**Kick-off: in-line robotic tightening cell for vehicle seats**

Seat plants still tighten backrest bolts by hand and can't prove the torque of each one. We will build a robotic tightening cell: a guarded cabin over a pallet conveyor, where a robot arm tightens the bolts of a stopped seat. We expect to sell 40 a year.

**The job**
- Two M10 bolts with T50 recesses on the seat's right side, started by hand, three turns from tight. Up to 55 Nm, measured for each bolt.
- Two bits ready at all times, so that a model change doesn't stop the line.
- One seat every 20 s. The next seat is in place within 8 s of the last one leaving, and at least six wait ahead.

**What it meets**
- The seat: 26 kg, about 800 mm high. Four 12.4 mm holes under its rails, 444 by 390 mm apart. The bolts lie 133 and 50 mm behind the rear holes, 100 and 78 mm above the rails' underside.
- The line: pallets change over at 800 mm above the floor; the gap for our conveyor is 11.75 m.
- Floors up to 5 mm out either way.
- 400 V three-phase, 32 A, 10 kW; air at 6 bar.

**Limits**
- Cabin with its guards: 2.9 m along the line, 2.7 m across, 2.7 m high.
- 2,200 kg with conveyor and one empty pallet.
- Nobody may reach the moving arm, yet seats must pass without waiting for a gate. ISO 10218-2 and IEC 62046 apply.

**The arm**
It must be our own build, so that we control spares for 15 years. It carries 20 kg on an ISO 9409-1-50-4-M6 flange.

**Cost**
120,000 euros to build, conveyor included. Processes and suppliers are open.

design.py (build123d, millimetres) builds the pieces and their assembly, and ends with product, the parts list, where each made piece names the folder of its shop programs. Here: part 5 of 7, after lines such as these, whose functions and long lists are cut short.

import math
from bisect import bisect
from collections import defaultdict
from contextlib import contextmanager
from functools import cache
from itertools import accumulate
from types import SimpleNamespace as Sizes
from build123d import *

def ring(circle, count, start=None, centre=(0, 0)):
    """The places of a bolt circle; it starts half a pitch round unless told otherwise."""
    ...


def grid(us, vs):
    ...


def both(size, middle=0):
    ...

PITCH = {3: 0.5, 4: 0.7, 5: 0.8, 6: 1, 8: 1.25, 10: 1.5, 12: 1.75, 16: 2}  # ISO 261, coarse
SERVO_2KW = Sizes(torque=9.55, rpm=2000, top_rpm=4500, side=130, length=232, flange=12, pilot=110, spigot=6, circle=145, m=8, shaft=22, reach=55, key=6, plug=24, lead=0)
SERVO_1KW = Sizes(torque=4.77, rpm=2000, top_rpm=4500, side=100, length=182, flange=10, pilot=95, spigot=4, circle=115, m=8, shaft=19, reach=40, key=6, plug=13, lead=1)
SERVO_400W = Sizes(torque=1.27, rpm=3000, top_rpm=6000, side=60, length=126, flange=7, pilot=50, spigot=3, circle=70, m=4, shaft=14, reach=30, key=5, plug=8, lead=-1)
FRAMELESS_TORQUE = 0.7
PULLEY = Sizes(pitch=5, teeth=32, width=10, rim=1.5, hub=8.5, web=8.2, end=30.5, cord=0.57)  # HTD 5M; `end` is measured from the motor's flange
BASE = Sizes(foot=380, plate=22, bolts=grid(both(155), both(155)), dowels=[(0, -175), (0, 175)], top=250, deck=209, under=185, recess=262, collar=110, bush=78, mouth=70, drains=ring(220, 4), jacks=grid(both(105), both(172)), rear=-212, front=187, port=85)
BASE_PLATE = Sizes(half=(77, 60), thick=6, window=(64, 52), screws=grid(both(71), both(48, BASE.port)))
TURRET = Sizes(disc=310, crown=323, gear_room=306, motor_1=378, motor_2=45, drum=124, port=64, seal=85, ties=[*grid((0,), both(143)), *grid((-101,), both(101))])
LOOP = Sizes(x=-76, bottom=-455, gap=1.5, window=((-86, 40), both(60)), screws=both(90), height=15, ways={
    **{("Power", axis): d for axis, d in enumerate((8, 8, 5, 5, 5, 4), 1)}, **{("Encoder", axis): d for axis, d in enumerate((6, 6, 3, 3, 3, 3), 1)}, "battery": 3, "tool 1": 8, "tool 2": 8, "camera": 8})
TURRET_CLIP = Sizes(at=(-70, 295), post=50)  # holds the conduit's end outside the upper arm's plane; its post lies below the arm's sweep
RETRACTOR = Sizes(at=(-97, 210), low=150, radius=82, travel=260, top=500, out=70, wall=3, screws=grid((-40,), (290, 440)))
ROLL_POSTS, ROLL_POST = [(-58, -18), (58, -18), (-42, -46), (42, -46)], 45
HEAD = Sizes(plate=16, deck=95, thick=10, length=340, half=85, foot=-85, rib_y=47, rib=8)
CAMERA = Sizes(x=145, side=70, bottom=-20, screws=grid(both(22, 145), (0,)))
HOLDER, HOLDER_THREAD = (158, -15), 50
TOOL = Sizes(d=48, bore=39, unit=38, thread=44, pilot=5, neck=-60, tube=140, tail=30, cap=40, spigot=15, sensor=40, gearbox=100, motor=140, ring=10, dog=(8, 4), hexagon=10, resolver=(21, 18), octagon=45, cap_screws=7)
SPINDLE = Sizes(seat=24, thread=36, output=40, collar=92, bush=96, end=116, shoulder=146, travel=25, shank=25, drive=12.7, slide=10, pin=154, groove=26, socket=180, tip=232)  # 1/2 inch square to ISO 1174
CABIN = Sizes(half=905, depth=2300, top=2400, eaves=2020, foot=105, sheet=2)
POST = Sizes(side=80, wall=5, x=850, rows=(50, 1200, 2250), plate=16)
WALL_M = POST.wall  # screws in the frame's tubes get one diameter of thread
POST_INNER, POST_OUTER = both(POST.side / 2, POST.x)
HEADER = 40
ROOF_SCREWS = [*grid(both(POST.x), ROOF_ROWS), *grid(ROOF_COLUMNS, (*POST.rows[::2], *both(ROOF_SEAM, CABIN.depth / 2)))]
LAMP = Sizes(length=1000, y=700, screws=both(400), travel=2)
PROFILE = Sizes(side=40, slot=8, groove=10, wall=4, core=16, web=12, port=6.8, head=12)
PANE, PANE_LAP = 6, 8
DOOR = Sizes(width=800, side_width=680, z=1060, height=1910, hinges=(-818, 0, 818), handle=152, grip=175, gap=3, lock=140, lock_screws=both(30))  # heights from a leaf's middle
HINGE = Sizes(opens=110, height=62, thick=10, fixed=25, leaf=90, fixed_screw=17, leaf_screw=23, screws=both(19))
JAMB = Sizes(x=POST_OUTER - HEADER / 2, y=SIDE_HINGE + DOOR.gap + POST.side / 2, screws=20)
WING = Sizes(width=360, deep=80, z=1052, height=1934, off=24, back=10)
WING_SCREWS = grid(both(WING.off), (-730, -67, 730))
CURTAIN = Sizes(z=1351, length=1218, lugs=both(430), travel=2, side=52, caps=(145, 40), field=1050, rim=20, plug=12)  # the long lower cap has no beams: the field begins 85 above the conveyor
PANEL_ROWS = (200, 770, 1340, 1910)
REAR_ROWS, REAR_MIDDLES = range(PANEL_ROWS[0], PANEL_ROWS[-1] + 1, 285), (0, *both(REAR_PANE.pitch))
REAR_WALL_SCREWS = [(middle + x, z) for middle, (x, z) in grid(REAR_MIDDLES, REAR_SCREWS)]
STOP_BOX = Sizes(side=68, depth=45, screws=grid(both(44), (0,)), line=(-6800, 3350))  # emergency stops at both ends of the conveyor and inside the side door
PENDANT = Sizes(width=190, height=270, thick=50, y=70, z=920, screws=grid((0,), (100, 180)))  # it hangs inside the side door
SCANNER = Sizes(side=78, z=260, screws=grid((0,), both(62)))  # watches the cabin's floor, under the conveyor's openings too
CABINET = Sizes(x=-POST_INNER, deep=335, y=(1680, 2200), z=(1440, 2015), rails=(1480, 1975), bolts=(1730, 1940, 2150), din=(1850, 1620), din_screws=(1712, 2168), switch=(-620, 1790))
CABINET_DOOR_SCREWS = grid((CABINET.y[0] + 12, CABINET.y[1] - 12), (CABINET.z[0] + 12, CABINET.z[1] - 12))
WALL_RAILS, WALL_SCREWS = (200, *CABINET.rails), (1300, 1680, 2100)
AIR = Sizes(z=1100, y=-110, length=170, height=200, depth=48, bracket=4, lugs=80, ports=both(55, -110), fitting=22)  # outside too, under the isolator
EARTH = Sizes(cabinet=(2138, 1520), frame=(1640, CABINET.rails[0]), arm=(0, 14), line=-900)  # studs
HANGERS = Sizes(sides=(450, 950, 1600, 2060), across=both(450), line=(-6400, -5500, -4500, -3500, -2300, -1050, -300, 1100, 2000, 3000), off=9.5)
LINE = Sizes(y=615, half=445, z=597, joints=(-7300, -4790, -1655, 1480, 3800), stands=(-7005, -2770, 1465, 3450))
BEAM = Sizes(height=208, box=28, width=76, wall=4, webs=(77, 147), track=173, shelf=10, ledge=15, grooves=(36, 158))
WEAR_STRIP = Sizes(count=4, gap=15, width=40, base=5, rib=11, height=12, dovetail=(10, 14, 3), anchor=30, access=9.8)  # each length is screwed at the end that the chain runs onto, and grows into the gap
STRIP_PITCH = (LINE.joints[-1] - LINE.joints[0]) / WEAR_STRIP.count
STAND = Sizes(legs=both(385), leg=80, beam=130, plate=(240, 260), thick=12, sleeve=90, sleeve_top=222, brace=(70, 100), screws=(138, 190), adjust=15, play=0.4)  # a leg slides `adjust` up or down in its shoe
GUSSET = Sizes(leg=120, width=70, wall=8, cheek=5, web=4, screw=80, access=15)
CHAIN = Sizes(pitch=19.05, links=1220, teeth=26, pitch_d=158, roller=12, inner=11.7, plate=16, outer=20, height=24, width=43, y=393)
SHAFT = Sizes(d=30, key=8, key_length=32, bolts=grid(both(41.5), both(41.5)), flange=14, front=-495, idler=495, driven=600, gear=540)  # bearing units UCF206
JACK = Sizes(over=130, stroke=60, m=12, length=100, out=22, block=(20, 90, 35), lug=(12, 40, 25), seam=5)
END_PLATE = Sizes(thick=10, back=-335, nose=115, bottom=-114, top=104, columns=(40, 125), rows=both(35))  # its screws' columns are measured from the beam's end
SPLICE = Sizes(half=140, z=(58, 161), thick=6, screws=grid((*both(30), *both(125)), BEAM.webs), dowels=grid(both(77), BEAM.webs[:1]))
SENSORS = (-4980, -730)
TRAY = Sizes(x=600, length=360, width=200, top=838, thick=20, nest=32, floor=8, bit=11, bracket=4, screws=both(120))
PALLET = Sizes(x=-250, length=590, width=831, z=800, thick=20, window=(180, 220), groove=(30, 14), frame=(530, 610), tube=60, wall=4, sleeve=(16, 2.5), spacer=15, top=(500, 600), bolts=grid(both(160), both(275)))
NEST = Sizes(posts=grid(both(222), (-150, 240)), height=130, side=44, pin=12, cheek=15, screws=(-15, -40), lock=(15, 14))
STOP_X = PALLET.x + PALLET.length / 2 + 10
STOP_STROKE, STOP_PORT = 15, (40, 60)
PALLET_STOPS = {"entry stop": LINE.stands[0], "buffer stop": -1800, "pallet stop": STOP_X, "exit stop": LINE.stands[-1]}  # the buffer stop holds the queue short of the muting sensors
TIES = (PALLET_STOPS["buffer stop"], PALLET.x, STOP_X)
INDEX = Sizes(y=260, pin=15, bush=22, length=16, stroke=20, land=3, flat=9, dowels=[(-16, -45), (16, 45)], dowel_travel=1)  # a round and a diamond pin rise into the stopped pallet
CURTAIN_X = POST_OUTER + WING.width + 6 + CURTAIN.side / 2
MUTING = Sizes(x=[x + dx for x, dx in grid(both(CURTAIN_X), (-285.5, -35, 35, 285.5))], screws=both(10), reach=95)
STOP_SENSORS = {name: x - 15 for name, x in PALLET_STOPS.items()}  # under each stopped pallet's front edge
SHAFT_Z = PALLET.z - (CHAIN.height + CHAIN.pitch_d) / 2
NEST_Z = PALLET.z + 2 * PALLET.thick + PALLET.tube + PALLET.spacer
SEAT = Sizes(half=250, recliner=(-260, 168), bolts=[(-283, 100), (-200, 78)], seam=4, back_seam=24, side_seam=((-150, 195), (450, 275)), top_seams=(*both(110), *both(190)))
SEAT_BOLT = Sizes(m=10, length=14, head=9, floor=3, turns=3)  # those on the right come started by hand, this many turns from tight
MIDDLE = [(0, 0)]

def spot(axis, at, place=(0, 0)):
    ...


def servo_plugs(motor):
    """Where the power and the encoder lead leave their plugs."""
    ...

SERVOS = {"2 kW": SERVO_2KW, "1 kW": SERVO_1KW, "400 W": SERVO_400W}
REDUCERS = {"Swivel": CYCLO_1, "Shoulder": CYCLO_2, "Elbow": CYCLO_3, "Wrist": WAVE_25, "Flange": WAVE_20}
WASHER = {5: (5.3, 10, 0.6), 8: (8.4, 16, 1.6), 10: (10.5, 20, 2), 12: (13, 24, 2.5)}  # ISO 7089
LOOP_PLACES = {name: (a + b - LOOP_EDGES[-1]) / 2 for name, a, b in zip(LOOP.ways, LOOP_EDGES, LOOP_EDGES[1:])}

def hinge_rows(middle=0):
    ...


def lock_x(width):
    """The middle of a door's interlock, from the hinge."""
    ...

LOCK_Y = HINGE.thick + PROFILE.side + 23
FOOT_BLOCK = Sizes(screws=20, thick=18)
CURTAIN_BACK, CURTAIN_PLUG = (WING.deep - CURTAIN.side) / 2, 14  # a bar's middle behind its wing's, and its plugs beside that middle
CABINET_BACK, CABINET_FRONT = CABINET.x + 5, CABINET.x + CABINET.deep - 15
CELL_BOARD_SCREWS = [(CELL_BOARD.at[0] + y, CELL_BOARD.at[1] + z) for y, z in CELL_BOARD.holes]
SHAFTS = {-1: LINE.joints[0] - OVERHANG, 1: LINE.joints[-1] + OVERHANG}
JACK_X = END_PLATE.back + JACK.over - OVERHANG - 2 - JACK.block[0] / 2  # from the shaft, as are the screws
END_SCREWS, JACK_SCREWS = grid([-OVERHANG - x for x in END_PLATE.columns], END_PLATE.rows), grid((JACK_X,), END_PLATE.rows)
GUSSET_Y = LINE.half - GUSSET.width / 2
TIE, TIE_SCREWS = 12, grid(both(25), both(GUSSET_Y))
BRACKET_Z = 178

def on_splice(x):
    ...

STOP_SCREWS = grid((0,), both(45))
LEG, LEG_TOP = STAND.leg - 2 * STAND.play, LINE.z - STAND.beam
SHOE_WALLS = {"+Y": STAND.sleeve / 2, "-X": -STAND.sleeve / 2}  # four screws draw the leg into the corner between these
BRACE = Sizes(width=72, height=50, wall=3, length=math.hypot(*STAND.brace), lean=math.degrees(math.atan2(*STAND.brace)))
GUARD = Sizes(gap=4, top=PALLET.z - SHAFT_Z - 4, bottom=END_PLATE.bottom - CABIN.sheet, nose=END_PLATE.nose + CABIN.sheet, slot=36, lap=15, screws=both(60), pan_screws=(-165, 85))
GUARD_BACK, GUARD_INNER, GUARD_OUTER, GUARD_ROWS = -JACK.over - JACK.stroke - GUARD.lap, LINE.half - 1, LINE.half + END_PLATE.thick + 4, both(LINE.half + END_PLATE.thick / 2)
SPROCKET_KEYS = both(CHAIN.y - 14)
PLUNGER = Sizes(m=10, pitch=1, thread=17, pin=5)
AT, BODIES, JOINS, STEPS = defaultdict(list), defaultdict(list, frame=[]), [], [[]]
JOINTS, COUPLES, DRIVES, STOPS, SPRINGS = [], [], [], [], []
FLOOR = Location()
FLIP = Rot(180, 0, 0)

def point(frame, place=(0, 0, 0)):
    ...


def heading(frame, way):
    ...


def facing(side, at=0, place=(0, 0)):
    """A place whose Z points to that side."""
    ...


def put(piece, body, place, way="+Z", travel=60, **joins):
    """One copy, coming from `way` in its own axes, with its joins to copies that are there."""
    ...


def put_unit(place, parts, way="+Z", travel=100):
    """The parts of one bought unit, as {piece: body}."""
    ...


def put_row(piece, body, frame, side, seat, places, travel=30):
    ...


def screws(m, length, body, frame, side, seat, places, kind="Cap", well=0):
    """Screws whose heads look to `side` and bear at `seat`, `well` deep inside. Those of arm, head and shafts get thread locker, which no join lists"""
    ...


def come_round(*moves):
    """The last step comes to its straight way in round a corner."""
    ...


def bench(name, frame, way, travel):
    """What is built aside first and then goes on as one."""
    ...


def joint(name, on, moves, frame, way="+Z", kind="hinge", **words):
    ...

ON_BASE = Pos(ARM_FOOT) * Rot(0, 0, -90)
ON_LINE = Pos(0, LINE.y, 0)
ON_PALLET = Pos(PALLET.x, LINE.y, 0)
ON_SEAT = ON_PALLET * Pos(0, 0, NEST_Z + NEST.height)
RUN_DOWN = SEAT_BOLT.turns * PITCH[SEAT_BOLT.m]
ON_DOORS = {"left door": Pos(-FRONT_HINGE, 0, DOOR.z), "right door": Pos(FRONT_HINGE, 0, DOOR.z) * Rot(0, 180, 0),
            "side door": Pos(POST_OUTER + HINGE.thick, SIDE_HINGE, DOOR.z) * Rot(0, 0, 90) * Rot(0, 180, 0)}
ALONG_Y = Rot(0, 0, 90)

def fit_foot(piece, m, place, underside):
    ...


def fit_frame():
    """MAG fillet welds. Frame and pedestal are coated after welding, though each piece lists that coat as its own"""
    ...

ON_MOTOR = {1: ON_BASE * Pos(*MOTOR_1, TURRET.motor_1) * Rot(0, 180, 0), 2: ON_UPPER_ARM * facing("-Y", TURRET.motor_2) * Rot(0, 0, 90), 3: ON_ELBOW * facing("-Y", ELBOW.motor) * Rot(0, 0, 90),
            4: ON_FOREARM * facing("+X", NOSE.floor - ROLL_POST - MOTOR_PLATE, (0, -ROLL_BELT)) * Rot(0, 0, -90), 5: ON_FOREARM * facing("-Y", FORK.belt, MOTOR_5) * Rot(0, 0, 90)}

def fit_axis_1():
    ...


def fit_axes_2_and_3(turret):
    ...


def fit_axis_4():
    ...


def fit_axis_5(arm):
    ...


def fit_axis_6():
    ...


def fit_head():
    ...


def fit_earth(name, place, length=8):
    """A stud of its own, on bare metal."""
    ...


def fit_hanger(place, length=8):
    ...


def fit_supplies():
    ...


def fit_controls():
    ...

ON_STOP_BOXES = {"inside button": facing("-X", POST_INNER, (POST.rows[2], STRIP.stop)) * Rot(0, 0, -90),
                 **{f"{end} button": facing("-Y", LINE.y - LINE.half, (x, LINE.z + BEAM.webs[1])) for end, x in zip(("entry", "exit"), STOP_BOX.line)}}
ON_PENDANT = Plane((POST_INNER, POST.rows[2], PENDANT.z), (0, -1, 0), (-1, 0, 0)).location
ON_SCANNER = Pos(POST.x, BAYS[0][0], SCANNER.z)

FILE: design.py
def fit_safeguards():
    for name, place in ON_STOP_BOXES.items():
        parts = put_unit(place * Pos(0, 0, STOP_BOX.depth), {"Stop box": "frame", "Box mushroom": name})
        screws(5, 8 if name == "inside button" else 12, "frame", place, "+Z", 3, STOP_BOX.screws, "Button")
        joint(name, "frame", name, place * Pos(0, 0, STOP_BOX.depth), "-Z", "slide", range=[0, 4], holds_by=parts)
    holder = put("Pendant holder", "frame", ON_PENDANT)
    screws(WALL_M, 8, "frame", ON_PENDANT, "+Z", 3, PENDANT.screws, "Button")
    put("Teach pendant", "frame", ON_PENDANT, "+Y", 72, rests=holder)
    come_round((-150, 0, 0))
    put("Area scanner", "frame", ON_SCANNER, "+Y")
    screws(WALL_M, 8, "frame", ON_SCANNER, "+Y", 3, SCANNER.screws, "Button")


def fit_gusset(place):
    put("Gusset", "frame", place, "+X", 40)
    screws(8, 20, "frame", place, "-Z", -GUSSET.wall, [(GUSSET.screw, 0)], well=GUSSET.leg)
    screws(8, 20, "frame", place, "+X", GUSSET.wall, [(0, -GUSSET.screw)], well=GUSSET.leg)


def slot_screws(length, frame, side, seat, places):
    """M8 screws on washers, which clamp a slotted wall."""
    put_row("Washer M8", "frame", frame, side, seat, places)
    screws(8, length, "frame", frame, side, seat + int(side[0] + "1") * WASHER[8][2], places)


def fit_stand(number, x):
    legs = [ON_LINE * Pos(x, y) * Rot(0, 0, 180 * (y > 0)) for y in STAND.legs]
    for k, leg in enumerate(legs):
        shoe = Pos(leg.position) * Pos(STAND.play, -STAND.play)
        with bench(f"shoe {2 * number + k + 1}", FLOOR, "+Z", 60):
            plate = put("Shoe plate", "frame", shoe)
            sleeve = put("Shoe sleeve", "frame", shoe, weld=plate)
            for turn in range(0, 360, 90):
                put("Shoe brace", "frame", shoe * Rot(0, 0, turn) * Pos(0, -STAND.sleeve / 2 - STAND.brace[0], STAND.thick) * Rot(-BRACE.lean, 0, 0), "-Y", weld=[plate, sleeve])
        put("Stand leg", "frame", leg, travel=230)
        for side, face in SHOE_WALLS.items():
            slot_screws(20, Pos(leg.position), side, face - math.copysign(STAND.play, face), grid((0,), STAND.screws))
    middle = ON_LINE * Pos(x, 0, LEG_TOP + STAND.beam / 2)
    bar = put("Stand beam", "frame", middle)
    for leg in legs:
        fit_gusset(leg * Pos(0, LEG / 2, LEG_TOP) * ALONG_Y)
    for side, y in zip(("-Y", "+Y"), both(LINE.half)):
        put("Beam cap", "frame", middle * facing(side, y), press=bar)


def fit_conveyor_end(way, body):
    """Shaft, sprockets, end plates, bearings and pan slide onto the beams as one; the gear motor is the rear bearing of the drive shaft."""
    centre, upright = ON_LINE * Pos(SHAFTS[way], 0, SHAFT_Z), Rot(0, -90, 0)
    end, sides, lug = centre * Rot(0, 0, 180 * (way < 0)), {"-Y": -1, "+Y": 1}, END_PLATE.back + JACK.seam
    outside, motor = LINE.half + END_PLATE.thick, None
    with bench(body, end, "+X", -END_PLATE.back):
        put(body.capitalize(), body, centre * ALONG_Y)
        for y in (*SPROCKET_KEYS, SHAFT.gear)[: 3 if way > 0 else 2]:
            put("Shaft key", body, centre * ALONG_Y * Pos(y, 0, SHAFT.d / 2 - 4))
        wheels = []
        for side, y in zip(("+Y", "-Y"), both(CHAIN.y)):
            wheel = centre * upright * facing(side, y)
            wheels.append(put("Sprocket", body, wheel, "-Z", 260))
            screws(6, 12, body, wheel, "-X", -SHAFT.d / 2 - 12, [(0, 28)], "Set")
        for side, sign in sides.items():
            with bench(f"end plate {len(AT['End plate']) + 1}", end, side, 180):
                plate = put("End plate", "frame", end * facing("-Y", sign * GUARD_ROWS[1]))
                put("Jack lug", "frame", end * facing(side, sign * outside, (lug + JACK.lug[0] / 2, 0)), weld=plate)
        for side, sign in sides.items():
            hub = centre * upright * facing(side, sign * outside)
            if way > 0 and sign > 0:
                motor = put_unit(hub, {"Gear motor": "frame", "Gear motor output": body}, travel=160)
            else:
                put_unit(hub, {"Bearing housing": "frame", "Bearing insert": body})
            screws(10, 25, "frame", hub, "+Z", SHAFT.flange, SHAFT.bolts)
            screws(6, 8, body, hub, "-X", -SHAFT.d / 2 - 8, [(0, 131 if motor else 35)], "Set")
        put("End pan", "frame", end * Pos(GUARD_BACK, 0, GUARD.bottom), "-Z", BEAM.height)
        screws(5, 10, "frame", end, "-Z", GUARD.bottom, grid(GUARD.pan_screws, GUARD_ROWS), "Button")
    for side, sign in sides.items():
        slot_screws(30, end, side, sign * outside, END_SCREWS)
        put_row("Jack block", "frame", end, side, sign * LINE.half, [(JACK_X, 0)])
        screws(8, 50, "frame", end, side, sign * (LINE.half + JACK.block[2]), JACK_SCREWS)
        jack = [(sign * (LINE.half + JACK.out), 0)]
        with bench(f"jack screw {len(AT['Jack block'])}", end, "-X", JACK.stroke):
            screws(JACK.m, JACK.length, "frame", end, "-X", lug - JACK.length, jack, "Hex")
            put(f"Nut M{JACK.m}", "frame", end * facing("-X", JACK_X - JACK.block[0] / 2, jack[0]), "-Z")
    joint(body, "frame", body, centre, "+Y")
    return wheels, motor


def fit_wear_strips(track, well=0):
    """They slide into the dovetail from both ends, the inner lengths first; the chain runs along the track's X."""
    for k, way, travel in ((1, "-X", 2), (0, "-X", 1), (2, "+X", 2), (3, "+X", 1)):
        put("Wear strip", "frame", track * Pos(k * STRIP_PITCH, 0), way, travel * STRIP_PITCH + 10)
    screws(5, 10, "frame", track, "+Z", 1, [(k * STRIP_PITCH + WEAR_STRIP.anchor, 0) for k in range(WEAR_STRIP.count)], "Button", well)


def fit_air_cylinder(name, place, case, piston, stroke, rated, peak):
    parts = put_unit(place, {case: "frame", piston: name})
    screws(8, 20, "frame", place, "+Z", 10, STOP_SCREWS)
    joint(name, "frame", name, place * Pos(0, 0, PALLET.z - LINE.z), "-Z", "slide", range=[0, stroke])
    DRIVES.append({"joint": name, "by": parts, "rated": rated, "peak": peak, "speed": 150, "brake": False})


LOCATING_PINS = dict(zip(("front locating pin", "rear locating pin"), both(INDEX.y)))
RELEASED = {**dict.fromkeys(LOCATING_PINS, INDEX.stroke), "pallet stop": STOP_STROKE, "buffer stop": STOP_STROKE}


def fit_station(on_stands):
    """Stops, locating pins, their valves, and the sensors that look up at the pallet.
    The buffer stop drops as the finished pallet leaves, and rises a second later in the next one's window: that one is at the station after 7 s, and the rest wait."""
    ties = {}
    for x in TIES:
        ties[x] = put("Stop tie", "frame", on_stands * Pos(x, 0, -TIE), "-Z")
        screws(8, 25, "frame", on_stands * Pos(x, 0), "-Z", -TIE, TIE_SCREWS)
    for name, x in PALLET_STOPS.items():
        fit_air_cylinder(name, on_stands * Pos(x, 0) * Rot(0, 0, 180 * (x < 0)), "Stop cylinder", "Stop plunger", STOP_STROKE, 230, 290)
    for (name, y), pin in zip(LOCATING_PINS.items(), ("Locating pin", "Diamond pin")):
        for u, v in INDEX.dowels:
            put("Dowel 6x20", "frame", on_stands * Pos(PALLET.x + u, y + v, 1 - TIE), press=ties[PALLET.x])
        fit_air_cylinder(name, on_stands * Pos(PALLET.x, y) * Rot(0, 0, 180), "Locating cylinder", pin, INDEX.stroke, 350, 430)
    put("Valve terminal", "frame", on_stands * Pos(STOP_X, INDEX.y))
    screws(8, 20, "frame", on_stands * Pos(STOP_X, INDEX.y), "+Z", 10, STOP_SCREWS)
    for piece, x in grid(["Muting sensor"], MUTING.x) + grid(["Station sensor"], STOP_SENSORS.values()):
        place = on_stands * Pos(x, BEAM.box - LINE.half + SPLICE.thick * on_splice(x), BEAM.webs[1])
        put(piece, "frame", place, "+Y")
        screws(5, 8 if on_splice(x) else 12, "frame", place, "+Y", 3, grid(MUTING.screws, (0,)), "Button", MUTING.reach)


def fit_conveyor():
    for number, x in enumerate(LINE.stands):
        fit_stand(number, x)
    on_stands, inner = ON_LINE * Pos(0, 0, LINE.z), LINE.half - BEAM.box - SPLICE.thick
    for row, side, sign in (("Front", "+Y", -1), ("Rear", "-Y", 1)):
        beams = {number: put(f"{row} {length} beam", "frame", on_stands) for number, length in ((2, "station"), (1, "buffer"), (0, "entry"), (3, "exit"))}
        for number, x in enumerate(LINE.joints[1:-1]):
            place = on_stands * Pos(x, sign * inner)
            put("Splice plate", "frame", place * facing("-Y", SPLICE.thick * (sign > 0)), (0, 0, sign))
            for k, at in enumerate(SPLICE.dowels):
                put("Dowel 8x24", "frame", place * facing(side, sign * 24, at), press=beams[number + k])
            screws(8, 25, "frame", place, side, 0, SPLICE.screws)
        for x in LINE.stands:
            fit_gusset(on_stands * Pos(x - STAND.beam / 2, sign * GUSSET_Y) * Rot(0, 0, 180))
        fit_wear_strips(on_stands * Pos(LINE.joints[-1], sign * CHAIN.y, BEAM.ledge) * Rot(0, 0, 180), BEAM.height)
        fit_wear_strips(on_stands * Pos(LINE.joints[0], sign * CHAIN.y, BEAM.track))
    fit_station(on_stands)
    behind = on_stands * facing("+Y", LINE.half, (0, BEAM.webs[1]))
    for x in HANGERS.line:
        fit_hanger(behind * Pos(x, 0), 12)
    fit_earth("line", behind * Pos(EARTH.line, 0), 10)
    idlers, _ = fit_conveyor_end(-1, "idler shaft")
    wheels, motor = fit_conveyor_end(1, "drive shaft")
    chains = [put("Chain", "frame", ON_LINE * Pos(0, y, SHAFT_Z), "threaded", 0) for y in both(CHAIN.y)]
    DRIVES.append({"joint": "drive shaft", "by": motor, "rated": 105, "peak": 190, "speed": 200, "brake": False})
    COUPLES.append({"follows": "idler shaft", "drive": "drive shaft", "between": [idlers[0], wheels[0]], "belt": chains[0]})
    for way, x in SHAFTS.items():
        end = ON_LINE * Pos(x, 0, SHAFT_Z) * Rot(0, 0, 180 * (way < 0))
        put("End guard", "frame", end * Pos(GUARD.nose, 0, GUARD.top) * Rot(0, 90, 0) * FLIP, "-Z", GUARD.nose - GUARD_BACK)
        screws(5, 10, "frame", end, "+X", GUARD.nose, grid(GUARD_ROWS, GUARD.screws), "Button")
    for x in SENSORS:
        place = on_stands * facing("-Y", -LINE.half, (x, BRACKET_Z))
        put_unit(place, {"Pallet sensor": "frame", "Sensor lamp": "frame"} if x == SENSORS[-1] else {"Pallet sensor": "frame"}, "+Y")
        screws(6, 20, "frame", place, "+Z", 10, grid(both(45), (0,)))
    tray = ON_LINE * Pos(TRAY.x, LINE.half, TRAY.top - TRAY.thick) * ALONG_Y
    put("Tray bracket", "frame", tray * FLIP, "-Z")
    screws(6, 16, "frame", on_stands * Pos(TRAY.x, 0), "+Y", LINE.half + 4, grid(TRAY.screws, (BRACKET_Z,)), "Button")
    put("Socket tray", "frame", tray)
    screws(6, 20, "frame", tray, "-Z", -4, grid((TRAY.width / 2,), TRAY.screws))

def fit_pallet():
    """The pallet lies on the chains' free rollers: they drag it along, and run on under it at a stop. At the station two pins locate it and take the tool's push."""
    middle, edge = PALLET.z + PALLET.thick + PALLET.tube / 2, both((PALLET.frame[1] - PALLET.tube) / 2)
    cheeks = [ON_SEAT * Pos(x, y) * Rot(0, 0, 180 * (x < 0)) * facing("+X", -NEST.side / 2 - NEST.cheek) for x, y in NEST.posts]
    with bench("pallet", FLOOR, "+Z", 60):
        with bench("pallet frame", FLOOR, "+Z", 60):
            bars = put_row("Pallet bar", "pallet", ON_PALLET, "+Z", middle, grid((0,), edge))
            for x in both((PALLET.frame[0] - PALLET.tube) / 2):
                put("Pallet tie", "pallet", ON_PALLET * Pos(x, 0, middle) * Rot(0, 0, math.copysign(90, x)), travel=80, weld=bars)
            put("Data tag", "pallet", ON_PALLET * facing("-Y", -PALLET.frame[1] / 2, (PALLET.frame[0] / 2 - 35, middle)), glue=bars[0])
        put_row("Pallet sleeve", "pallet", ON_PALLET, "+Z", middle, PALLET.bolts, 70)
        deck = put("Pallet deck", "pallet", ON_PALLET * Pos(0, 0, PALLET.z), "-Z")
        for y in both(INDEX.y):
            put("Locating bush", "pallet", ON_PALLET * Pos(0, y, PALLET.z), "-Z", press=deck)
        put_row("Pallet spacer", "pallet", ON_PALLET, "+Z", middle + PALLET.tube / 2, grid((0,), edge))
        with bench("nest", FLOOR, "+Z", 60):
            put("Nest plate", "pallet", ON_PALLET * Pos(0, 0, NEST_Z - PALLET.thick))
            posts = [put("Nest post", "pallet", ON_PALLET * Pos(x, y, NEST_Z) * Rot(0, 0, 180 * (x < 0))) for x, y in NEST.posts]
            screws(10, 40, "pallet", ON_PALLET, "-Z", NEST_Z - PALLET.thick, NEST.posts)
            for post, (x, y), cheek in zip(posts, NEST.posts, cheeks):
                put("Dowel 12x32", "pallet", ON_SEAT * Pos(x, y, -17), press=post)
                put("Nest cheek", "pallet", cheek, "-Z")
                screws(6, 25, "pallet", cheek, "-Z", 0, grid((0,), NEST.screws))
        screws(10, 110, "pallet", ON_PALLET, "+Z", NEST_Z, PALLET.bolts)
    frame, *_ = put_unit(ON_SEAT, {"Seat frame": "pallet", "Backrest": "pallet", "Cushion": "pallet"}, travel=30)
    for cheek in cheeks:
        put("Index plunger", "pallet", cheek * Pos(NEST.lock) * FLIP, travel=70)
    put_row("Seat bolt", "pallet", ON_SEAT, "-X", -SEAT.half, SEAT.bolts)
    for k, at in enumerate(SEAT.bolts, 1):
        place = ON_SEAT * facing("+X", SEAT.half + RUN_DOWN, at)
        bolt = put("Seat bolt", f"bolt {k}", place, travel=30)
        joint(f"bolt {k}", "pallet", f"bolt {k}", place, "-Z", "screw", pitch=PITCH[SEAT_BOLT.m], range=[-360 * math.ceil((SEAT_BOLT.length - RUN_DOWN) / PITCH[SEAT_BOLT.m]), 360 * SEAT_BOLT.turns], comes_out=True)
        STOPS.append({"joint": f"bolt {k}", "at": 360 * SEAT_BOLT.turns, "between": [bolt, frame]})
    # Pallets come from the line and go on to it over both ends; the slide's range is the way between the raised entry and exit stops.
    # The drive shaft moves the pallet through the chains, at 0.28 m/s, by a friction that slips; the slide is listed without that couple
    ends = [PALLET_STOPS["entry stop"] + STOP_X - 2 * PALLET.x - PALLET.length / 2 - PALLET.window[0], PALLET_STOPS["exit stop"] - STOP_X]
    joint("conveyor", "frame", "pallet", ON_PALLET * Pos(0, 0, PALLET.z), "+X", "slide", range=ends, after=RELEASED, lifts_off=True)
    STOPS.extend({"joint": "conveyor", "at": end, "between": [deck, f"Stop plunger-{k}"]} for end, k in zip(ends, (1, len(PALLET_STOPS))))


def fit_glazed_frame(body, place, width, height, stiles, kind):
    """Two stiles and two rails round a pane and its gasket; `place` is the middle of the first stile's outer edge."""
    half, rails = PROFILE.side / 2, both((height - PROFILE.side) / 2)
    first, second = place * Pos(half, 0), place * Pos(width - half, 0) * Rot(0, 180, 0)
    stile = put(stiles[0], body, first)
    for z in rails:
        put(f"{kind} rail", body, place * Pos(width / 2, 0, z) * Rot(0, math.copysign(90, z), 0), "-X")
    screws(8, 50, body, first, "-X", PROFILE.head - half, grid((0,), rails))
    pane = place * facing("-Y", PROFILE.slot / 2, (width / 2, 0))
    with bench(f"{kind.lower()} glazing {len(AT[f'{kind} pane']) + 1}", pane, "+X", width):
        put(f"{kind} pane", body, pane)
        put(f"{kind} gasket", body, pane)
    put(stiles[1], body, second, "-X")
    screws(8, 50, body, second, "-X", PROFILE.head - half, grid((0,), rails))
    return stile


ON_CURTAINS = [Pos(side * CURTAIN_X, y, CURTAIN.z) * Rot(0, 0, 180 * (y > LINE.y)) * Pos(0, -CURTAIN_BACK) for side, y in grid((-1, 1), POST.rows[:2])]


def fit_wings():
    for number, ((side, y), curtain) in enumerate(zip(grid((-1, 1), POST.rows[:2]), ON_CURTAINS), 1):
        place = Pos(side * POST_OUTER, y, WING.z) * Rot(0, 0, 180 * (side < 0))
        heel = place * Pos(WING.width - PROFILE.side / 2, 0, -WING.height / 2)
        with bench(f"wing {number}", place, "+X", 60):
            fit_glazed_frame("frame", place, WING.width, WING.height, ("Inner wing stile", "Outer wing stile"), "Wing")
            put("Foot block", "frame", heel, "-Z")
            screws(6, 16, "frame", heel, "+X", PROFILE.side / 2 + 4, grid(both(WING.off), (FOOT_BLOCK.screws,)), "Button")
            fit_foot("Wing foot", 12, heel * Pos(0, 0, WING.height / 2 - WING.z), WING.z - WING.height / 2 - FOOT_BLOCK.thick)
        for row in (WING_SCREWS[:3], WING_SCREWS[3:]):
            screws(WALL_M, 16, "frame", place, "+X", WING.back, row, well=PROFILE.side)
            come_round((0, 5 * side * row[0][0], 0))
        piece, outward, sign = ("Light curtain", "+X", 1) if (side > 0) == (y < LINE.y) else ("Curtain receiver", "-X", -1)
        put_unit(curtain, {piece: "frame", "Curtain window": "frame"}, outward)
        screws(6, 16, "frame", curtain, outward, sign * (1 - CURTAIN.side / 2), grid((CURTAIN_BACK + WING.off,), CURTAIN.lugs))


ON_LOCKS = []


def fit_door(name, width, kind, upright):
    place, up = ON_DOORS[name], 1 if upright else -1
    handle = place * Pos(DOOR.gap + width - PROFILE.side / 2, HINGE.thick, up * DOOR.handle)
    target = place * Pos(lock_x(width), HINGE.thick + PROFILE.side, up * (DOOR.height - PROFILE.side) / 2)
    lock = place * Pos(lock_x(width), LOCK_Y, up * (CABIN.eaves - DOOR.z)) * Rot(0, 90 - 90 * up, 0)
    ON_LOCKS.append(lock)
    switch = put("Door lock", "frame", lock, "-Z", 20)
    screws(5, 35, "frame", lock, "-Z", -30, grid(DOOR.lock_screws, (0,)))
    with bench(name, place, "-Y", 100):
        stiles = "Hinge stile", "Left lock stile" if upright else "Right lock stile"
        stile = fit_glazed_frame(name, place * Pos(DOOR.gap, HINGE.thick + PROFILE.side / 2), width, DOOR.height, stiles, kind)
        put("Door handle", name, handle, "-Y")
        screws(6, 20, name, handle, "-Y", -10, grid((0,), both(DOOR.grip)))
        plate = put("Lock target", name, target, "+Y")
        screws(5, 12, name, target, "+Y", 3, grid(DOOR.lock_screws, (0,)))
    for z in DOOR.hinges:
        hinge, _ = put_unit(place * Pos(0, 0, z), {"Hinge base": "frame", "Hinge leaf": name}, "-Y")
    screws(5, 10, "frame", place, "-Y", 5, grid((-HINGE.fixed_screw,), hinge_rows()))
    screws(5, 16, name, place, "-Y", 5, grid((HINGE.leaf_screw,), hinge_rows()))
    joint(name, "frame", name, place, "-Z", range=[0, HINGE.opens], holds_by=[switch, plate])
    STOPS.extend([{"joint": name, "at": 0, "between": [plate, switch]}, {"joint": name, "at": HINGE.opens, "between": [stile, hinge]}])


def fit_walls_and_roof():
    rear, wall = POST.rows[2] + POST.side / 2 + PANE, CABINET.x - HEADER - PANE
    for x in REAR_MIDDLES:
        put("Rear pane", "frame", facing("-Y", rear, (x, 0)), "-Z")
    put("Wall pane", "frame", facing("+X", wall), "-Z")
    for face, at in ((facing("+Y", rear) * Rot(0, 0, 180), REAR_WALL_SCREWS), (facing("-X", wall), [(y, -z) for y, z in grid(WALL_SCREWS, WALL_RAILS)])):
        put_row("Collar bush", "frame", face, "+Z", 0, at)
        screws(WALL_M, 12, "frame", face, "+Z", 1, at, "Button")
    put("Side panel", "frame", facing("+X", POST_OUTER))
    screws(WALL_M, 8, "frame", FLOOR, "+X", POST_OUTER + CABIN.sheet, grid((JAMB.y + JAMB.screws, POST.rows[2]), PANEL_ROWS), "Button")
    middle = Pos(0, CABIN.depth / 2, CABIN.top - CABIN.sheet)
    for piece, turn, reach in (("Side fascia", 0, CABIN.half), ("Front fascia", 90, CABIN.depth / 2)):
        for half_turn in (0, 180):
            put(piece, "frame", middle * Rot(0, 0, turn + half_turn) * Pos(-reach, 0) * FLIP, "-X", 100)
    for number in (1, 2):
        place = middle * Rot(0, 0, 180 * (number - 1)) * Pos(0, -CABIN.depth / 2)
        with bench(f"roof {number}", FLOOR, "+Z", 80):
            put("Roof sheet", "frame", place)
            put("Lamp", "frame", place * Pos(0, LAMP.y), "-Z")
            screws(6, 12, "frame", place, "+Z", CABIN.sheet, grid(LAMP.screws, (LAMP.y,)), "Button")
    screws(WALL_M, 10, "frame", FLOOR, "+Z", CABIN.top, ROOF_SCREWS, "Button")


def fit_air_unit():
    post = Pos(-POST_OUTER, POST.rows[2])
    put("Air unit", "frame", post * Pos(0, 0, AIR.z), "-X")
    screws(WALL_M, 10, "frame", post, "-X", -AIR.bracket, grid((0,), both(AIR.lugs, AIR.z)), "Button")
    fit_hanger(post * facing("-X", 0, (0, REAR_ROWS[1])) * Rot(0, 0, 90))


def fit_cell():
    fit_frame()
    fit_axes_2_and_3(fit_axis_1())
    fit_axis_5(fit_axis_4())
    fit_axis_6()
    fit_head()
    fit_controls()
    fit_supplies()
    fit_conveyor()
    fit_safeguards()
    fit_pallet()
    fit_wings()
    fit_door("left door", DOOR.width, "Front door", upright=True)
    fit_door("right door", DOOR.width, "Front door", upright=False)
    fit_door("side door", DOOR.side_width, "Side door", upright=False)
    fit_walls_and_roof()
    fit_air_unit()


# ---------------------------------------------------------------- Parts list
DARK, GREY, LIGHT, WHITE = "#38383e paint", "#55555c paint", "#c4c4c8 paint", "#ecece8 paint"
STEEL, SHEET, ALUMINIUM, PROFILE_ALLOY = "mild steel S235", "steel DC01", "aluminium 6061-T6", "aluminium 6063-T6"


def made(material, finish, *names):
    return {name: {"folder": name.lower().replace(" ", "_"), "material": material, "finish": finish} for name in names}


def bought(name, material, parts):
    """A bought unit; each of its parts is (finish, grams, threads...)."""
    return {part: {"bought": name, "material": material, "finish": finish, "grams": grams, **({"threads": sum(threads, [])} if threads else {})} for part, (finish, grams, *threads) in parts.items()}


def threads(m, start, end, axis="Z", at=MIDDLE, pitch=None, male=False):
    return [{"male": male, "d": m, "pitch": pitch or PITCH[m], "from": list(spot(axis, start, place)), "to": list(spot(axis, end, place))} for place in at]


def servo_entry(size, grams):
    motor = SERVOS[size]
    return bought(f"AC servo motor {size} 400 V, {motor.torque} N m at {motor.rpm} rpm, {motor.top_rpm} rpm at most, with 24 V spring brake and 17 bit multi-turn encoder", "steel", {
        f"{size} stator": (WHITE if size == "2 kW" else "black paint", 0.62 * grams), f"{size} rotor": ("bright steel", 0.22 * grams),
        f"{size} brake": ("blackened steel", 0.14 * grams), f"{size} encoder": ("green plastic", 0.02 * grams)})


def reducer_entry(name, title, grams):
    size = REDUCERS[name]
    output = threads(size.out_m, size.out, size.out - size.tapped * size.out_m, at=ring(size.out_circle, size.out_n))
    shaft = [threads(size.in_m, -size.in_end, size.tapped * size.in_m - size.in_end, at=ring(size.in_circle, 6))] if size.bore else []
    return bought(title.format(f"{size.ratio} to 1, {size.rated} N m"), "alloy steel", {f"{name} reducer case": ("grey steel", grams[0]), f"{name} reducer output": ("bright steel", grams[1], output), f"{name} reducer input": ("bright steel", grams[2], *shaft)})


def parts_list():
    button, lens = threads(22, 0, -14, pitch=1, male=True), (40, CAMERA.bottom, CAMERA.bottom - 10, "Z", [(CAMERA.x, 0)])
    pieces = {
        **made(STEEL, DARK, "Front left post", "Front right post", "Middle post", "Rear post", "Post plate", "Base beam", "Deck bearer", "Pedestal pad", "Cross header", "Cross rail", "Roof beam",
               "Front side rail", "Rear side rail", "Front side header", "Rear side header", "Jamb", "Jamb tie", "Rear mullion", "Wall rail", "Pedestal foot", "Pedestal column", "Pedestal top"),
        **made(SHEET, GREY, "Front fascia", "Side fascia", "Roof sheet", "Side panel", "End guard", "End pan"),
        **made(SHEET, DARK, "Button plate"),
        **made("galvanised steel DX51D", "zinc steel", "Deck plate"),
        **made(PROFILE_ALLOY, DARK, "Hinge stile", "Left lock stile", "Right lock stile", "Front door rail", "Side door rail", "Wing rail", "Inner wing stile", "Outer wing stile"),
        **made("PC", "clear", "Front door pane", "Side door pane", "Wing pane", "Wall pane", "Rear pane"),
        **made(PROFILE_ALLOY, "#5c5c5c paint", *(f"{row} {length} beam" for row, length in grid(("Front", "Rear"), ("entry", "buffer", "station", "exit")))),
        **made(PROFILE_ALLOY, "aluminium", "Stand leg", "Stand beam", "Pallet bar", "Pallet tie"),
        **made(STEEL, LIGHT, "Shoe plate", "Shoe sleeve", "Shoe brace", "Tray bracket"),
        **made(STEEL, "zinc steel", "Stop tie", "Pallet sleeve", "End plate", "Jack lug", "Jack block", "Connector plate", "Roll motor plate", "Tilt motor plate"),
        **made(STEEL, "blackened steel", "Splice plate"),
        **made("steel C45", "zinc steel", "Idler shaft", "Drive shaft"),
        **made("steel C45", "blackened steel", "Base cable tube", "Trunnion", "Rotor shaft", "Tool flange", "Centring bush", "Spindle sleeve"),
        **made(ALUMINIUM, "aluminium", "Pallet deck", "Pallet spacer", "Nest plate", "Nest post", "Nest cheek", "Motor sleeve", "Head plate", "Head rib", "Carrier plate", "Tool clamp", "Tool yoke"),
        **made("aluminium 7075-T6", "aluminium", "Gear housing", "Tool housing", "Tool tail", "Tool cap"),
        **made("cast iron", WHITE, "Base", "Turret"),
        **made("aluminium A356", WHITE, "Upper arm", "Elbow housing", "Forearm", "Wrist body"),
        **made(ALUMINIUM, WHITE, "Roll housing"),
        **made("PA12", "#ecece8 plastic", "Shoulder cap", "Elbow cap", "Motor cap", "Elbow cover", "Belt cover", "Cable cover"),
        **made("acetal (POM)", "white plastic", "Roll cable tube", "Edge bush", "Socket tray"),
        **made("case-hardening steel 16MnCr5", "steel", "Centre gear", "Swivel pinion"),
        **made("alloy steel 42CrMo4", "blackened steel", "Socket holder"),
        **made("spring steel", "steel", "Holder spring"),
        **made("FR4", "green plastic", "Encoder board", "Battery board", "Tool board", "Cell board"),
        **servo_entry("2 kW", 11500), **servo_entry("1 kW", 5600), **servo_entry("400 W", 1650),
        **reducer_entry("Swivel", "hollow cycloidal reducer 100C, {}, with angular-contact main bearings and lip seal", (11400, 6000, 2100)),
        **reducer_entry("Shoulder", "cycloidal reducer 125N, {}, with angular-contact main bearings and lip seal", (7500, 5600, 800)),
        **reducer_entry("Elbow", "cycloidal reducer 40E, {}, with angular-contact main bearings and lip seal", (5600, 3300, 400)),
        **reducer_entry("Wrist", "strain wave reducer, high-torque hollow unit 25, {}, bore 29, with crossed roller bearing", (1430, 420, 200)),
        **reducer_entry("Flange", "strain wave reducer, high-torque hollow unit 20, {}, bore 21, with crossed roller bearing", (970, 290, 110)),
        **bought(f"frameless servo motor 60 x 20, 200 W, {FRAMELESS_TORQUE} N m", "steel", {"Flange stator": ("copper", 270), "Flange rotor": ("blackened steel", 110)}),
        **bought("spring-applied brake 1 N m, 24 V, bore 8", "steel", {"Flange brake": ("blackened steel", 300), "Flange brake disc": ("grey steel", 30)}),
        **bought("timing pulley HTD 5M, 32 teeth, 9 mm belt, bore 14, keyway", "aluminium", {"Motor pulley": ("aluminium", 40, threads(4, -7, -13.5, "X", [(0, -PULLEY.hub / 2)]))}),
        **bought("timing pulley HTD 5M, 32 teeth, 9 mm belt, without flanges, for a hollow input shaft", "aluminium", {"Reducer pulley": ("aluminium", 55)}),
        **bought("timing belt HTD 275-5M-9", "rubber CR", {"Roll belt": ("black rubber", 10)}),
        **bought("timing belt HTD 460-5M-9", "rubber CR", {"Tilt belt": ("black rubber", 16)}),
        **bought("thin section ball bearing 6812-2RS, 60 x 78 x 10", "bearing steel", {"Tilt bearing inner": ("bright steel", 50), "Tilt bearing outer": ("bright steel", 55)}),
        "Rotor bearing inner": {"bought": "BEARING 608"}, "Rotor bearing outer": {"bought": "BEARING 608"}, "Encoder magnet": {"bought": "MAGNET 6x2.5"},
        **bought("radial shaft seal 40 x 55 x 8", "rubber FKM", {"Shaft seal": ("black rubber", 14)}),
        **bought("radial shaft seal 70 x 85 x 8", "rubber NBR", {"Tube seal": ("black rubber", 24)}),
        **bought("socket plug M8 with thread sealant", "steel", {"Grease plug": ("zinc steel", 3, threads(8, 0, -12, male=True))}),
        **bought("sealing cap 72 x 8", "rubber NBR", {"Access plug": ("black rubber", 25)}),
        **bought("stop buffer 50 x 22 x 20, polyurethane 92 Shore A on a steel plate", "steel", {"Stop buffer": ("#e4e0d0 plastic", 60)}),
        **bought("polyurethane spring 20 x 32 x 25, 92 Shore A", "TPU", {"Stop sleeve": ("#e4e0d0 plastic", 15)}),
        **bought("conduit clip 26 with stud M8", "PA6", {"Conduit clip": ("#d8d8d8 plastic", 25, threads(8, 0, -12, male=True))}),
        **bought("swivelling conduit guide 26 with flared mouths and stud M8", "PA6", {"Conduit guide": ("#d8d8d8 plastic", 25, threads(8, 0, -12, male=True))}),
        **bought(f"spring retractor for a dress pack, conduit 26, pull-out {2 * RETRACTOR.travel}, 50 N", "PA6", {"Conduit retractor": ("black plastic", 1800)}),
        **bought("hexagon standoff M8 x 50, male and female", "steel", {"Clip post": ("zinc steel", 56, threads(8, 0, -12, male=True), threads(8, TURRET_CLIP.post, TURRET_CLIP.post - 16))}),
        **bought("ball-joint conduit holder 26, M50", "PA6", {"Conduit holder": ("black plastic", 260, threads(HOLDER_THREAD, 0, 30, pitch=1.5, male=True))}),
        **bought("heavy-duty connector 16 B, 40 poles and earth, 500 V 16 A, with its hood", "aluminium", {"Power connector": (GREY, 520)}),
        **bought("heavy-duty connector 10 B, 42 poles and earth, 250 V 10 A, screened, with its hood", "aluminium", {"Encoder connector": (GREY, 410)}),
        **bought("coded circular connector M23, 630 V, hybrid: 4 power and 12 signal contacts, with its plug", "brass", {"Round connector": ("nickel", 120, threads(25, 0, -12, pitch=1.5, male=True))}),
        **bought("circular connector M12, X-coded, 8 poles, with its plug", "brass", {"Camera connector": ("nickel", 55, threads(16, 0, -12, pitch=1.5, male=True))}),
        **bought("swivelling angled connector M23, 630 V, hybrid, with its plug", "brass", {"Angled connector": ("nickel", 150, threads(25, 0, -12, pitch=1.5, male=True))}),
        **bought("thin section ball bearing 6706, 30 x 37 x 4", "bearing steel", {"Float bearing inner": ("bright steel", 4), "Float bearing outer": ("bright steel", 4)}),
        **bought("hexagon standoff M5 x 45, male and female", "steel", {"Motor post": ("zinc steel", 18, threads(5, 0, -8, male=True), threads(5, ROLL_POST, ROLL_POST - 12))}),
        **bought("cable gland M25", "PA6", {"Cable gland": ("black plastic", 20, threads(25, 0, -12, pitch=1.5, male=True))}),
        **bought("split cable clamp insert 56", "rubber NBR", {"Harness clamp": ("#dcdcd8 plastic", 30)}),
        **bought("split cable clamp insert 64, three ways", "rubber NBR", {"Swivel cable clamp": ("#dcdcd8 plastic", 20)}),
        **bought("grommet for a hole of 25", "rubber EPDM", {"Post grommet": ("black rubber", 3)}),
        **bought("cable entry grommet with strain relief, 13 ways", "rubber EPDM", {"Top entry plate": ("black rubber", 28)}),
        **bought("cable entry grommet with strain relief, 19 ways", "rubber EPDM", {"Bottom entry plate": ("black rubber", 55)}),
        **bought("split cable clamp, 9 ways", "aluminium", {"Cable cleat": ("black paint", 70)}),
        **bought("split cable clamp, 16 ways, with a rubber liner", "aluminium", {"Loop cleat": ("black paint", 130)}),
        **bought("cable hanger 70 x 15", "steel", {"Cable hanger": ("blackened steel", 45)}),
        **bought("tubular crimp cable lug 6 mm2, M5", "copper", {"Earth lug": ("tin", 1.6)}),
        **bought("toothed lock washer M5, DIN 6798", "steel", {"Toothed washer": ("zinc steel", 0.27)}),
        **bought("collar bush 5.3 x 8 x 6, collar 18", "steel", {"Collar bush": ("blackened steel", 3)}),
        **bought("enclosed lockable isolator 400 V 32 A, three poles, with cable glands", "PC", {"Supply isolator": ("#404042 plastic", 520)}),
        **bought("air service unit 6 bar on a wall bracket: lockable shut-off valve, filter regulator with gauge, 24 V dump valve, pressure switch and fittings for 8 mm tube", "aluminium", {"Air unit": (GREY, 1900)}),
        **bought("spacer sleeve 3.2 x 6 x 5", "PA6", {"Board spacer": ("white plastic", 0.2)}),
        **bought("lock nut M16 x 1.5", "brass", {"Lock nut M16": ("nickel", 4, threads(16, 0, 4, pitch=1.5))}),
        **bought("lock nut M22 x 1", "PA6", {"Lock nut M22": ("black plastic", 2, threads(22, 0, 6, pitch=1))}),
        **bought("lock nut M25 x 1.5", "brass", {"Lock nut M25": ("nickel", 9, threads(25, 0, 4, pitch=1.5))}),
        **bought("lock nut M50 x 1.5", "PA6", {"Lock nut M50": ("black plastic", 14, threads(50, 0, 10, pitch=1.5))}),
        **bought("brushless motor 38 mm, 1.2 kW peak, 18000 rpm, with resolver and two-stage planetary gearbox 20 to 1", "steel", {
            "Tool stator": ("copper", 560), "Tool rotor": ("bright steel", 230), "Planet ring": ("grey steel", 360), "Planet carrier": ("bright steel", 330), "Tool resolver": ("blackened steel", 32)}),
        **bought("reaction torque transducer 60 N m, full strain gauge bridge, with face dogs", "steel", {"Torque transducer": ("bright steel", 180)}),
        **bought("right-angle bevel gearbox 1.5 to 1, 60 N m, with ball and needle bearings", "steel", {
            "Angle head case": ("blackened steel", 480, threads(TOOL.thread, TOOL.neck - TOOL.pilot + 1, TOOL.neck - TOOL.spigot, pitch=1.5, male=True), threads(SPINDLE.thread, SPINDLE.seat, SPINDLE.seat + 12, "X", pitch=1.5, male=True)),
            "Bevel pinion": ("bright steel", 120), "Bevel wheel": ("bright steel", 170)}),
        **bought("wrapped bush 25 x 28 x 24", "bronze", {"Spindle bush": ("bronze", 25)}),
        **bought("bit socket 1/2 inch, T50 x 86", "tool steel", {"Bit socket": ("chrome", 190)}),
        **bought("signal ring 48, LED 5 V 50 mA", "PC", {"Signal ring": ("#e0a818 plastic", 6)}),
        **bought("2D camera 5 MP, 24 V 12 W, with lens and LED ring light", "aluminium", {"Camera": ("#2c2c2e paint", 650, threads(6, HEAD.deck, HEAD.deck - 12, at=CAMERA.screws), threads(*lens, pitch=0.5, male=True)),
               "Ring light": (LIGHT, 160, threads(*lens, pitch=0.5))}),
        **bought("machine foot with anchor hole and stem M16 x 100", "steel", {"Post foot": ("zinc steel", 480, threads(16, 32, 132, male=True))}),
        **bought("machine foot with anchor hole and stem M12 x 47", "steel", {"Wing foot": ("zinc steel", 360, threads(12, 32, 79, male=True))}),
        **bought("foot bracket M12 for profile 40 x 80", "zinc", {"Foot block": (DARK, 330, threads(12, -FOOT_BLOCK.thick, 0))}),
        **bought("guard door hinge 62, die-cast zinc, with stop", "zinc", {"Hinge base": (GREY, 120), "Hinge leaf": ("#222226 paint", 290)}),
        **bought("cranked door handle 350", "aluminium", {"Door handle": ("#222226 paint", 420)}),
        **bought("coded safety switch with holding magnet 500 N, 24 V 6 W", "steel", {"Door lock": ("black plastic", 300), "Lock target": ("zinc steel", 110)}),
        **bought(f"safety light curtain type 4, sender and receiver, protective height {CURTAIN.field}, 24 V 5 W, with brackets", "aluminium", {
            "Light curtain": ("#e09a20 paint", 2900), "Curtain receiver": ("#e09a20 paint", 2900), "Curtain window": ("#201818 plastic", 110)}),
        **bought("emergency stop 22 mm with guard collar, two break contacts", "PA6", {"Stop collar": ("#e08a14 plastic", 70, button), "Stop mushroom": ("#d0303c plastic", 20)}),
        **bought("emergency stop in its box, two break contacts", "PC", {"Stop box": ("#e8c018 plastic", 170), "Box mushroom": ("#d0303c plastic", 20)}),
        **bought("teach pendant 24 V, with mode key, three-position enabling switch and emergency stop", "ABS", {"Teach pendant": ("#303036 plastic", 1300)}),
        **bought("wall holder for a teach pendant", "ABS", {"Pendant holder": ("#303036 plastic", 240)}),
        **bought("safety laser scanner type 3, 275 degrees, 3 m, 24 V 4 W, on its bracket", "aluminium", {"Area scanner": ("#303036 paint", 700)}),
        **{name: entry for piece, colour in (("Start", "#2c6a3c"), ("Mode", "#707078"), ("Fault", "#a09020"), ("Request", "#e8e8e8"), ("Reset", "#1c5c90"))
           for name, entry in bought(f"push button 22 mm, 24 V, {piece.lower()}", "PA6", {f"{piece} button": (f"{colour} plastic", 30, button)}).items()},
        **bought("blanking plug 22 mm", "PA6", {"Blanking plug": ("#303036 plastic", 10, button)}),
        **bought("panel sounder 24 V, M20", "ABS", {"Sounder": ("black plastic", 30, threads(20, 0, -25, pitch=1.5, male=True))}),
        **bought("main switch 400 V 32 A, three poles", "PA6", {"Main switch": ("#d0d0c8 plastic", 180, button)}),
        **bought("robot controller 400 V 6 kVA, six servo stages, with safe torque off, safety-rated axis and zone limits and brake release buttons", "steel", {"Arm controller": ("#606068 paint", 60000)}),
        **bought("tightening controller 400 V, two channels, with safe torque off", "steel", {"Tightening controller": (DARK, 18000)}),
        **bought("wall enclosure 520 x 575 x 320", "steel", {"Switch cabinet": ("#404042 paint", 19000, threads(5, CABINET_BACK, CABINET.x, "X", [*grid(CABINET.din_screws, CABINET.din), EARTH.cabinet]),
               threads(3, CABINET_BACK, CABINET.x, "X", CELL_BOARD_SCREWS), threads(6, CABINET_FRONT, CABINET_FRONT - 8, "X", CABINET_DOOR_SCREWS))}),
        **bought("enclosure lid 520 x 575", "steel", {"Cabinet door": ("#404042 paint", 5200)}),
        **bought("DIN rail 35 x 7.5", "steel", {"DIN rail": ("zinc steel", 160)}),
        **bought("DIN rail power supply 400 V to 24 V 20 A", "aluminium", {"Power supply": ("aluminium", 900)}),
        **bought("electronic fuse module 24 V, eight channels of 1 to 4 A", "PC", {"Fuse module": ("#808080 plastic", 180)}),
        **bought("circuit breaker 400 V 16 A, three poles", "PA6", {"Arm breaker": ("#e0e0e0 plastic", 350)}),
        **bought("circuit breaker 400 V 6 A, three poles", "PA6", {"Branch breaker": ("#e0e0e0 plastic", 350)}),
        **bought("earth terminal block, ten ways of 6 mm2", "brass", {"Earth terminal": ("#7aa826 plastic", 140)}),
        **bought("modular safety controller 24 V, 32 inputs, with four-sensor muting", "PC", {"Safety controller": ("#e8c018 plastic", 450)}),
        **bought("safety contactor 400 V 32 A, coil 24 V", "PA6", {"Contactor": ("#808080 plastic", 550)}),
        **bought("DIN rail computer 24 V 40 W with network switch", "aluminium", {"Cell computer": ("black paint", 1200)}),
        **bought("frequency inverter 400 V 0.75 kW with safe torque off", "PC", {"Conveyor inverter": ("#303030 plastic", 1100)}),
        **bought("circuit breaker 400 V 32 A, three poles", "PA6", {"Circuit breaker": ("#e0e0e0 plastic", 370)}),
        **bought("LED machine lamp 1000 mm, 24 V 24 W", "aluminium", {"Lamp": ("white plastic", 1300, threads(6, 0, -14, at=grid(LAMP.screws, (0,))))}),
        **{name: entry for kind, grams in (("Front door", 100), ("Side door", 95), ("Wing", 80))
           for name, entry in bought(f"glazing strip, angle 10 x 8 x 2, cut for a {kind.lower()}", "rubber EPDM", {f"{kind} gasket": ("black rubber", grams)}).items()},
        **bought("die-cast gusset 120 x 120 x 70, with its cover", "aluminium", {"Gusset": ("aluminium", 580)}),
        **bought("profile end cap 130 x 130", "PA6", {"Beam cap": ("black plastic", 90)}),
        **bought("parallel key DIN 6885 A 8 x 7 x 32", "steel", {"Shaft key": ("bright steel", 13)}),
        **bought(f"sprocket 12B-1, {CHAIN.teeth} teeth, bore 30, keyway", "steel", {"Sprocket": ("blackened steel", 2350, threads(6, -15, -30, "X", [(0, 28)]))}),
        **bought(f"accumulating roller chain 3/4 inch with free side rollers {CHAIN.height}, {CHAIN.width} wide, {CHAIN.links} pitches, with a connecting link", "steel", {"Chain": ("blackened steel", 45000)}),
        **bought("flanged bearing unit UCF206, shaft 30", "cast iron", {"Bearing housing": (GREY, 800), "Bearing insert": ("bright steel", 310, threads(6, -15, -19.8, "X", [(0, 35)]))}),
        **bought("worm gear motor 400 V 0.55 kW, gearbox 40 to 1, hollow shaft 30", "aluminium", {"Gear motor": (GREY, 14000), "Gear motor output": ("bright steel", 950, threads(6, -15, -22.5, "X", [(0, 131)]))}),
        **bought("damped stopper air cylinder 32 x 15, 5 J, raised by its spring", "aluminium", {"Stop cylinder": ("aluminium", 1200), "Stop plunger": ("bright steel", 280)}),
        **bought("locating pin air cylinder 32 x 20, lowered by its spring, with a non-rotating rod, a hardened round or diamond pin and an end switch", "aluminium", {
            "Locating cylinder": ("aluminium", 1200), "Locating pin": ("bright steel", 280), "Diamond pin": ("bright steel", 275)}),
        **bought("hardened bush DIN 179 A 15 x 22 x 16", "steel", {"Locating bush": ("bright steel", 25)}),
        **bought("coiled spring pin ISO 8750 1.5 x 5", "steel", {"Board pin": ("blackened steel", 0.05)}),
        **bought("valve terminal: five 3/2 valves 24 V 2 W, six sensor sockets, fittings for 8 mm tube", "aluminium", {"Valve terminal": (GREY, 1000)}),
        **bought("inductive muting sensor 24 V, factor 1, range 20 on aluminium, on its bracket", "steel", {"Muting sensor": ("black plastic", 260)}),
        **bought("inductive sensor 24 V, factor 1, range 20 on aluminium, on its bracket", "steel", {"Station sensor": ("black plastic", 260)}),
        **bought("chain guide T-profile 40 x 12 with dovetail foot, UHMW-PE, cut to length and drilled", "HDPE", {"Wear strip": ("black plastic", 800)}),
        **bought("sprung index plunger M10 x 1 with rest position, pin 5, 250 N", "steel", {"Index plunger": ("blackened steel", 20, threads(PLUNGER.m, -1, -PLUNGER.thread, pitch=PLUNGER.pitch, male=True))}),
        **bought("pallet sensor and tag reader 24 V, with a switching output and RS-485", "aluminium", {"Pallet sensor": (LIGHT, 480), "Sensor lamp": ("#d84040 plastic", 12)}),
        **bought("self-adhesive RFID tag for metal, 50 x 20", "PA6", {"Data tag": ("#d8d8d8 plastic", 6)}),
        **bought("vehicle seat", "steel", {"Seat frame": ("steel", 16000, *(threads(SEAT_BOLT.m, x, x - math.copysign(SEAT_BOLT.length, x), "X", SEAT.bolts) for x in both(SEAT.half)))}),
        **bought("vehicle seat", "foam", {"Backrest": ("#a4a4a0 plastic", 6500), "Cushion": ("#d4d4cc plastic", 3500)}),
        **bought("seat bolt M10 x 14, T50", "steel", {"Seat bolt": ("blackened steel", 22, threads(SEAT_BOLT.m, 0, -SEAT_BOLT.length, male=True))}),
        "Socket pin": {"bought": f"ISO2338 4x{SPINDLE.groove}"},
    }
    standards = {"Cap screw": "ISO4762 {}", "Button screw": "ISO7380 {}", "Hex screw": "ISO4017 {}", "Set screw": "ISO4026 {}", "Nut": "ISO4032 {}", "Washer": "ISO7089 {}", "Dowel": "ISO2338 {}", "O-ring": "ORING {}x2"}
    for name in AT:
        kind, _, size = name.rpartition(" ")
        if kind in standards:
            pieces[name] = {"bought": standards[kind].format(size)}
    for name in ("Seat frame", "Backrest", "Cushion", "Seat bolt"):
        pieces[name]["prop"] = True
    mouth = threads(TOOL.thread, -TOOL.pilot, -TOOL.spigot, pitch=1.5)
    for name in ("Gear housing", "Tool housing"):
        pieces[name]["threads"] = mouth + threads(TOOL.thread, -TOOL.tube - TOOL.pilot, -TOOL.tube - TOOL.spigot, pitch=1.5, male=True)
    pieces["Tool tail"]["threads"] = mouth
    return pieces


# ---------------------------------------------------------------- Cables
# A way is a list of corners, each (body, place). What runs inside links, posts and cabinet, or behind fascia and beams
BEND = 3.3  # radius in diameters
UNDER_CLAMP = TURRET.crown - 14


def on(body, frame, *places):
    return [(body, Vector(point(frame, place))) for place in places]


def fixed(*places):
    return on("frame", FLOOR, *places)


def cable(d, way, finish="black rubber", bend=BEND):
    """Rounds the corners of a way."""
    legs = [b - a for (_, a), (_, b) in zip(way, way[1:])]
    needs = [0, *(bend * d * math.tan(math.radians(a.get_angle(b)) / 2) for a, b in zip(legs, legs[1:])), 0]
    shares = [1, *(min(1, 0.97 * leg.length / (a + b + 0.001)) for leg, a, b in zip(legs, needs, needs[1:])), 1]
    through = []
    for k, (body, corner) in enumerate(way):
        back = needs[k] * min(shares[k : k + 2])
        ends = [(legs[k - 1], -back), (legs[k], back)] if back > 0.1 else [(legs[min(k, len(legs) - 1)], 0)]
        through += [[body, point(FLOOR, corner + leg.normalized() * along), heading(FLOOR, leg)] for leg, along in ends]
    return {"d": d, "finish": finish, "through": through}


def strand(way, place):
    """The way of one cable of a bundle, at this place in the bundle's section."""
    legs = [(b - a).normalized() for (_, a), (_, b) in zip(way, way[1:])]
    off, corners = Plane((0, 0, 0), (1, 0, 0), legs[0]).from_local_coords(place), []
    for (body, corner), before, after in zip(way, [legs[0], *legs], [*legs, legs[-1]]):
        mitre = (before + after).normalized()
        corners.append((body, corner + off - before * off.dot(mitre) / before.dot(mitre)))
        off -= mitre * 2 * off.dot(mitre)
    return corners


def from_base(name, socket, pin, way):
    """A lead from its base connector through the cleat, round the loop in the pedestal, and up axis 1 to where this way begins."""
    (v, z), y, x = (a + b for a, b in zip(socket, pin)), LOOP_PLACES[name], point(ON_BASE.inverse(), way[0][1])[0]
    inside = BASE.rear - BASE_PLATE.thick + 12
    return on("frame", ON_BASE, (inside, v, z), (inside + 25, v, z), (LOOP.x, y, z), (LOOP.x, y, LOOP.bottom), (x, y, LOOP.bottom)) + way


def plug(axis, k, out):
    """Straight into a motor's power (0) or encoder (1) plug."""
    motor, body = {3: (SERVO_1KW, "elbow"), 4: (SERVO_400W, "elbow"), 5: (SERVO_400W, "forearm")}.get(axis, (SERVO_2KW, "turret"))
    x, y, z = servo_plugs(motor)[k]
    return on(body, ON_MOTOR[axis], (x, y + out * (not motor.lead), z + out * motor.lead), (x, y, z))
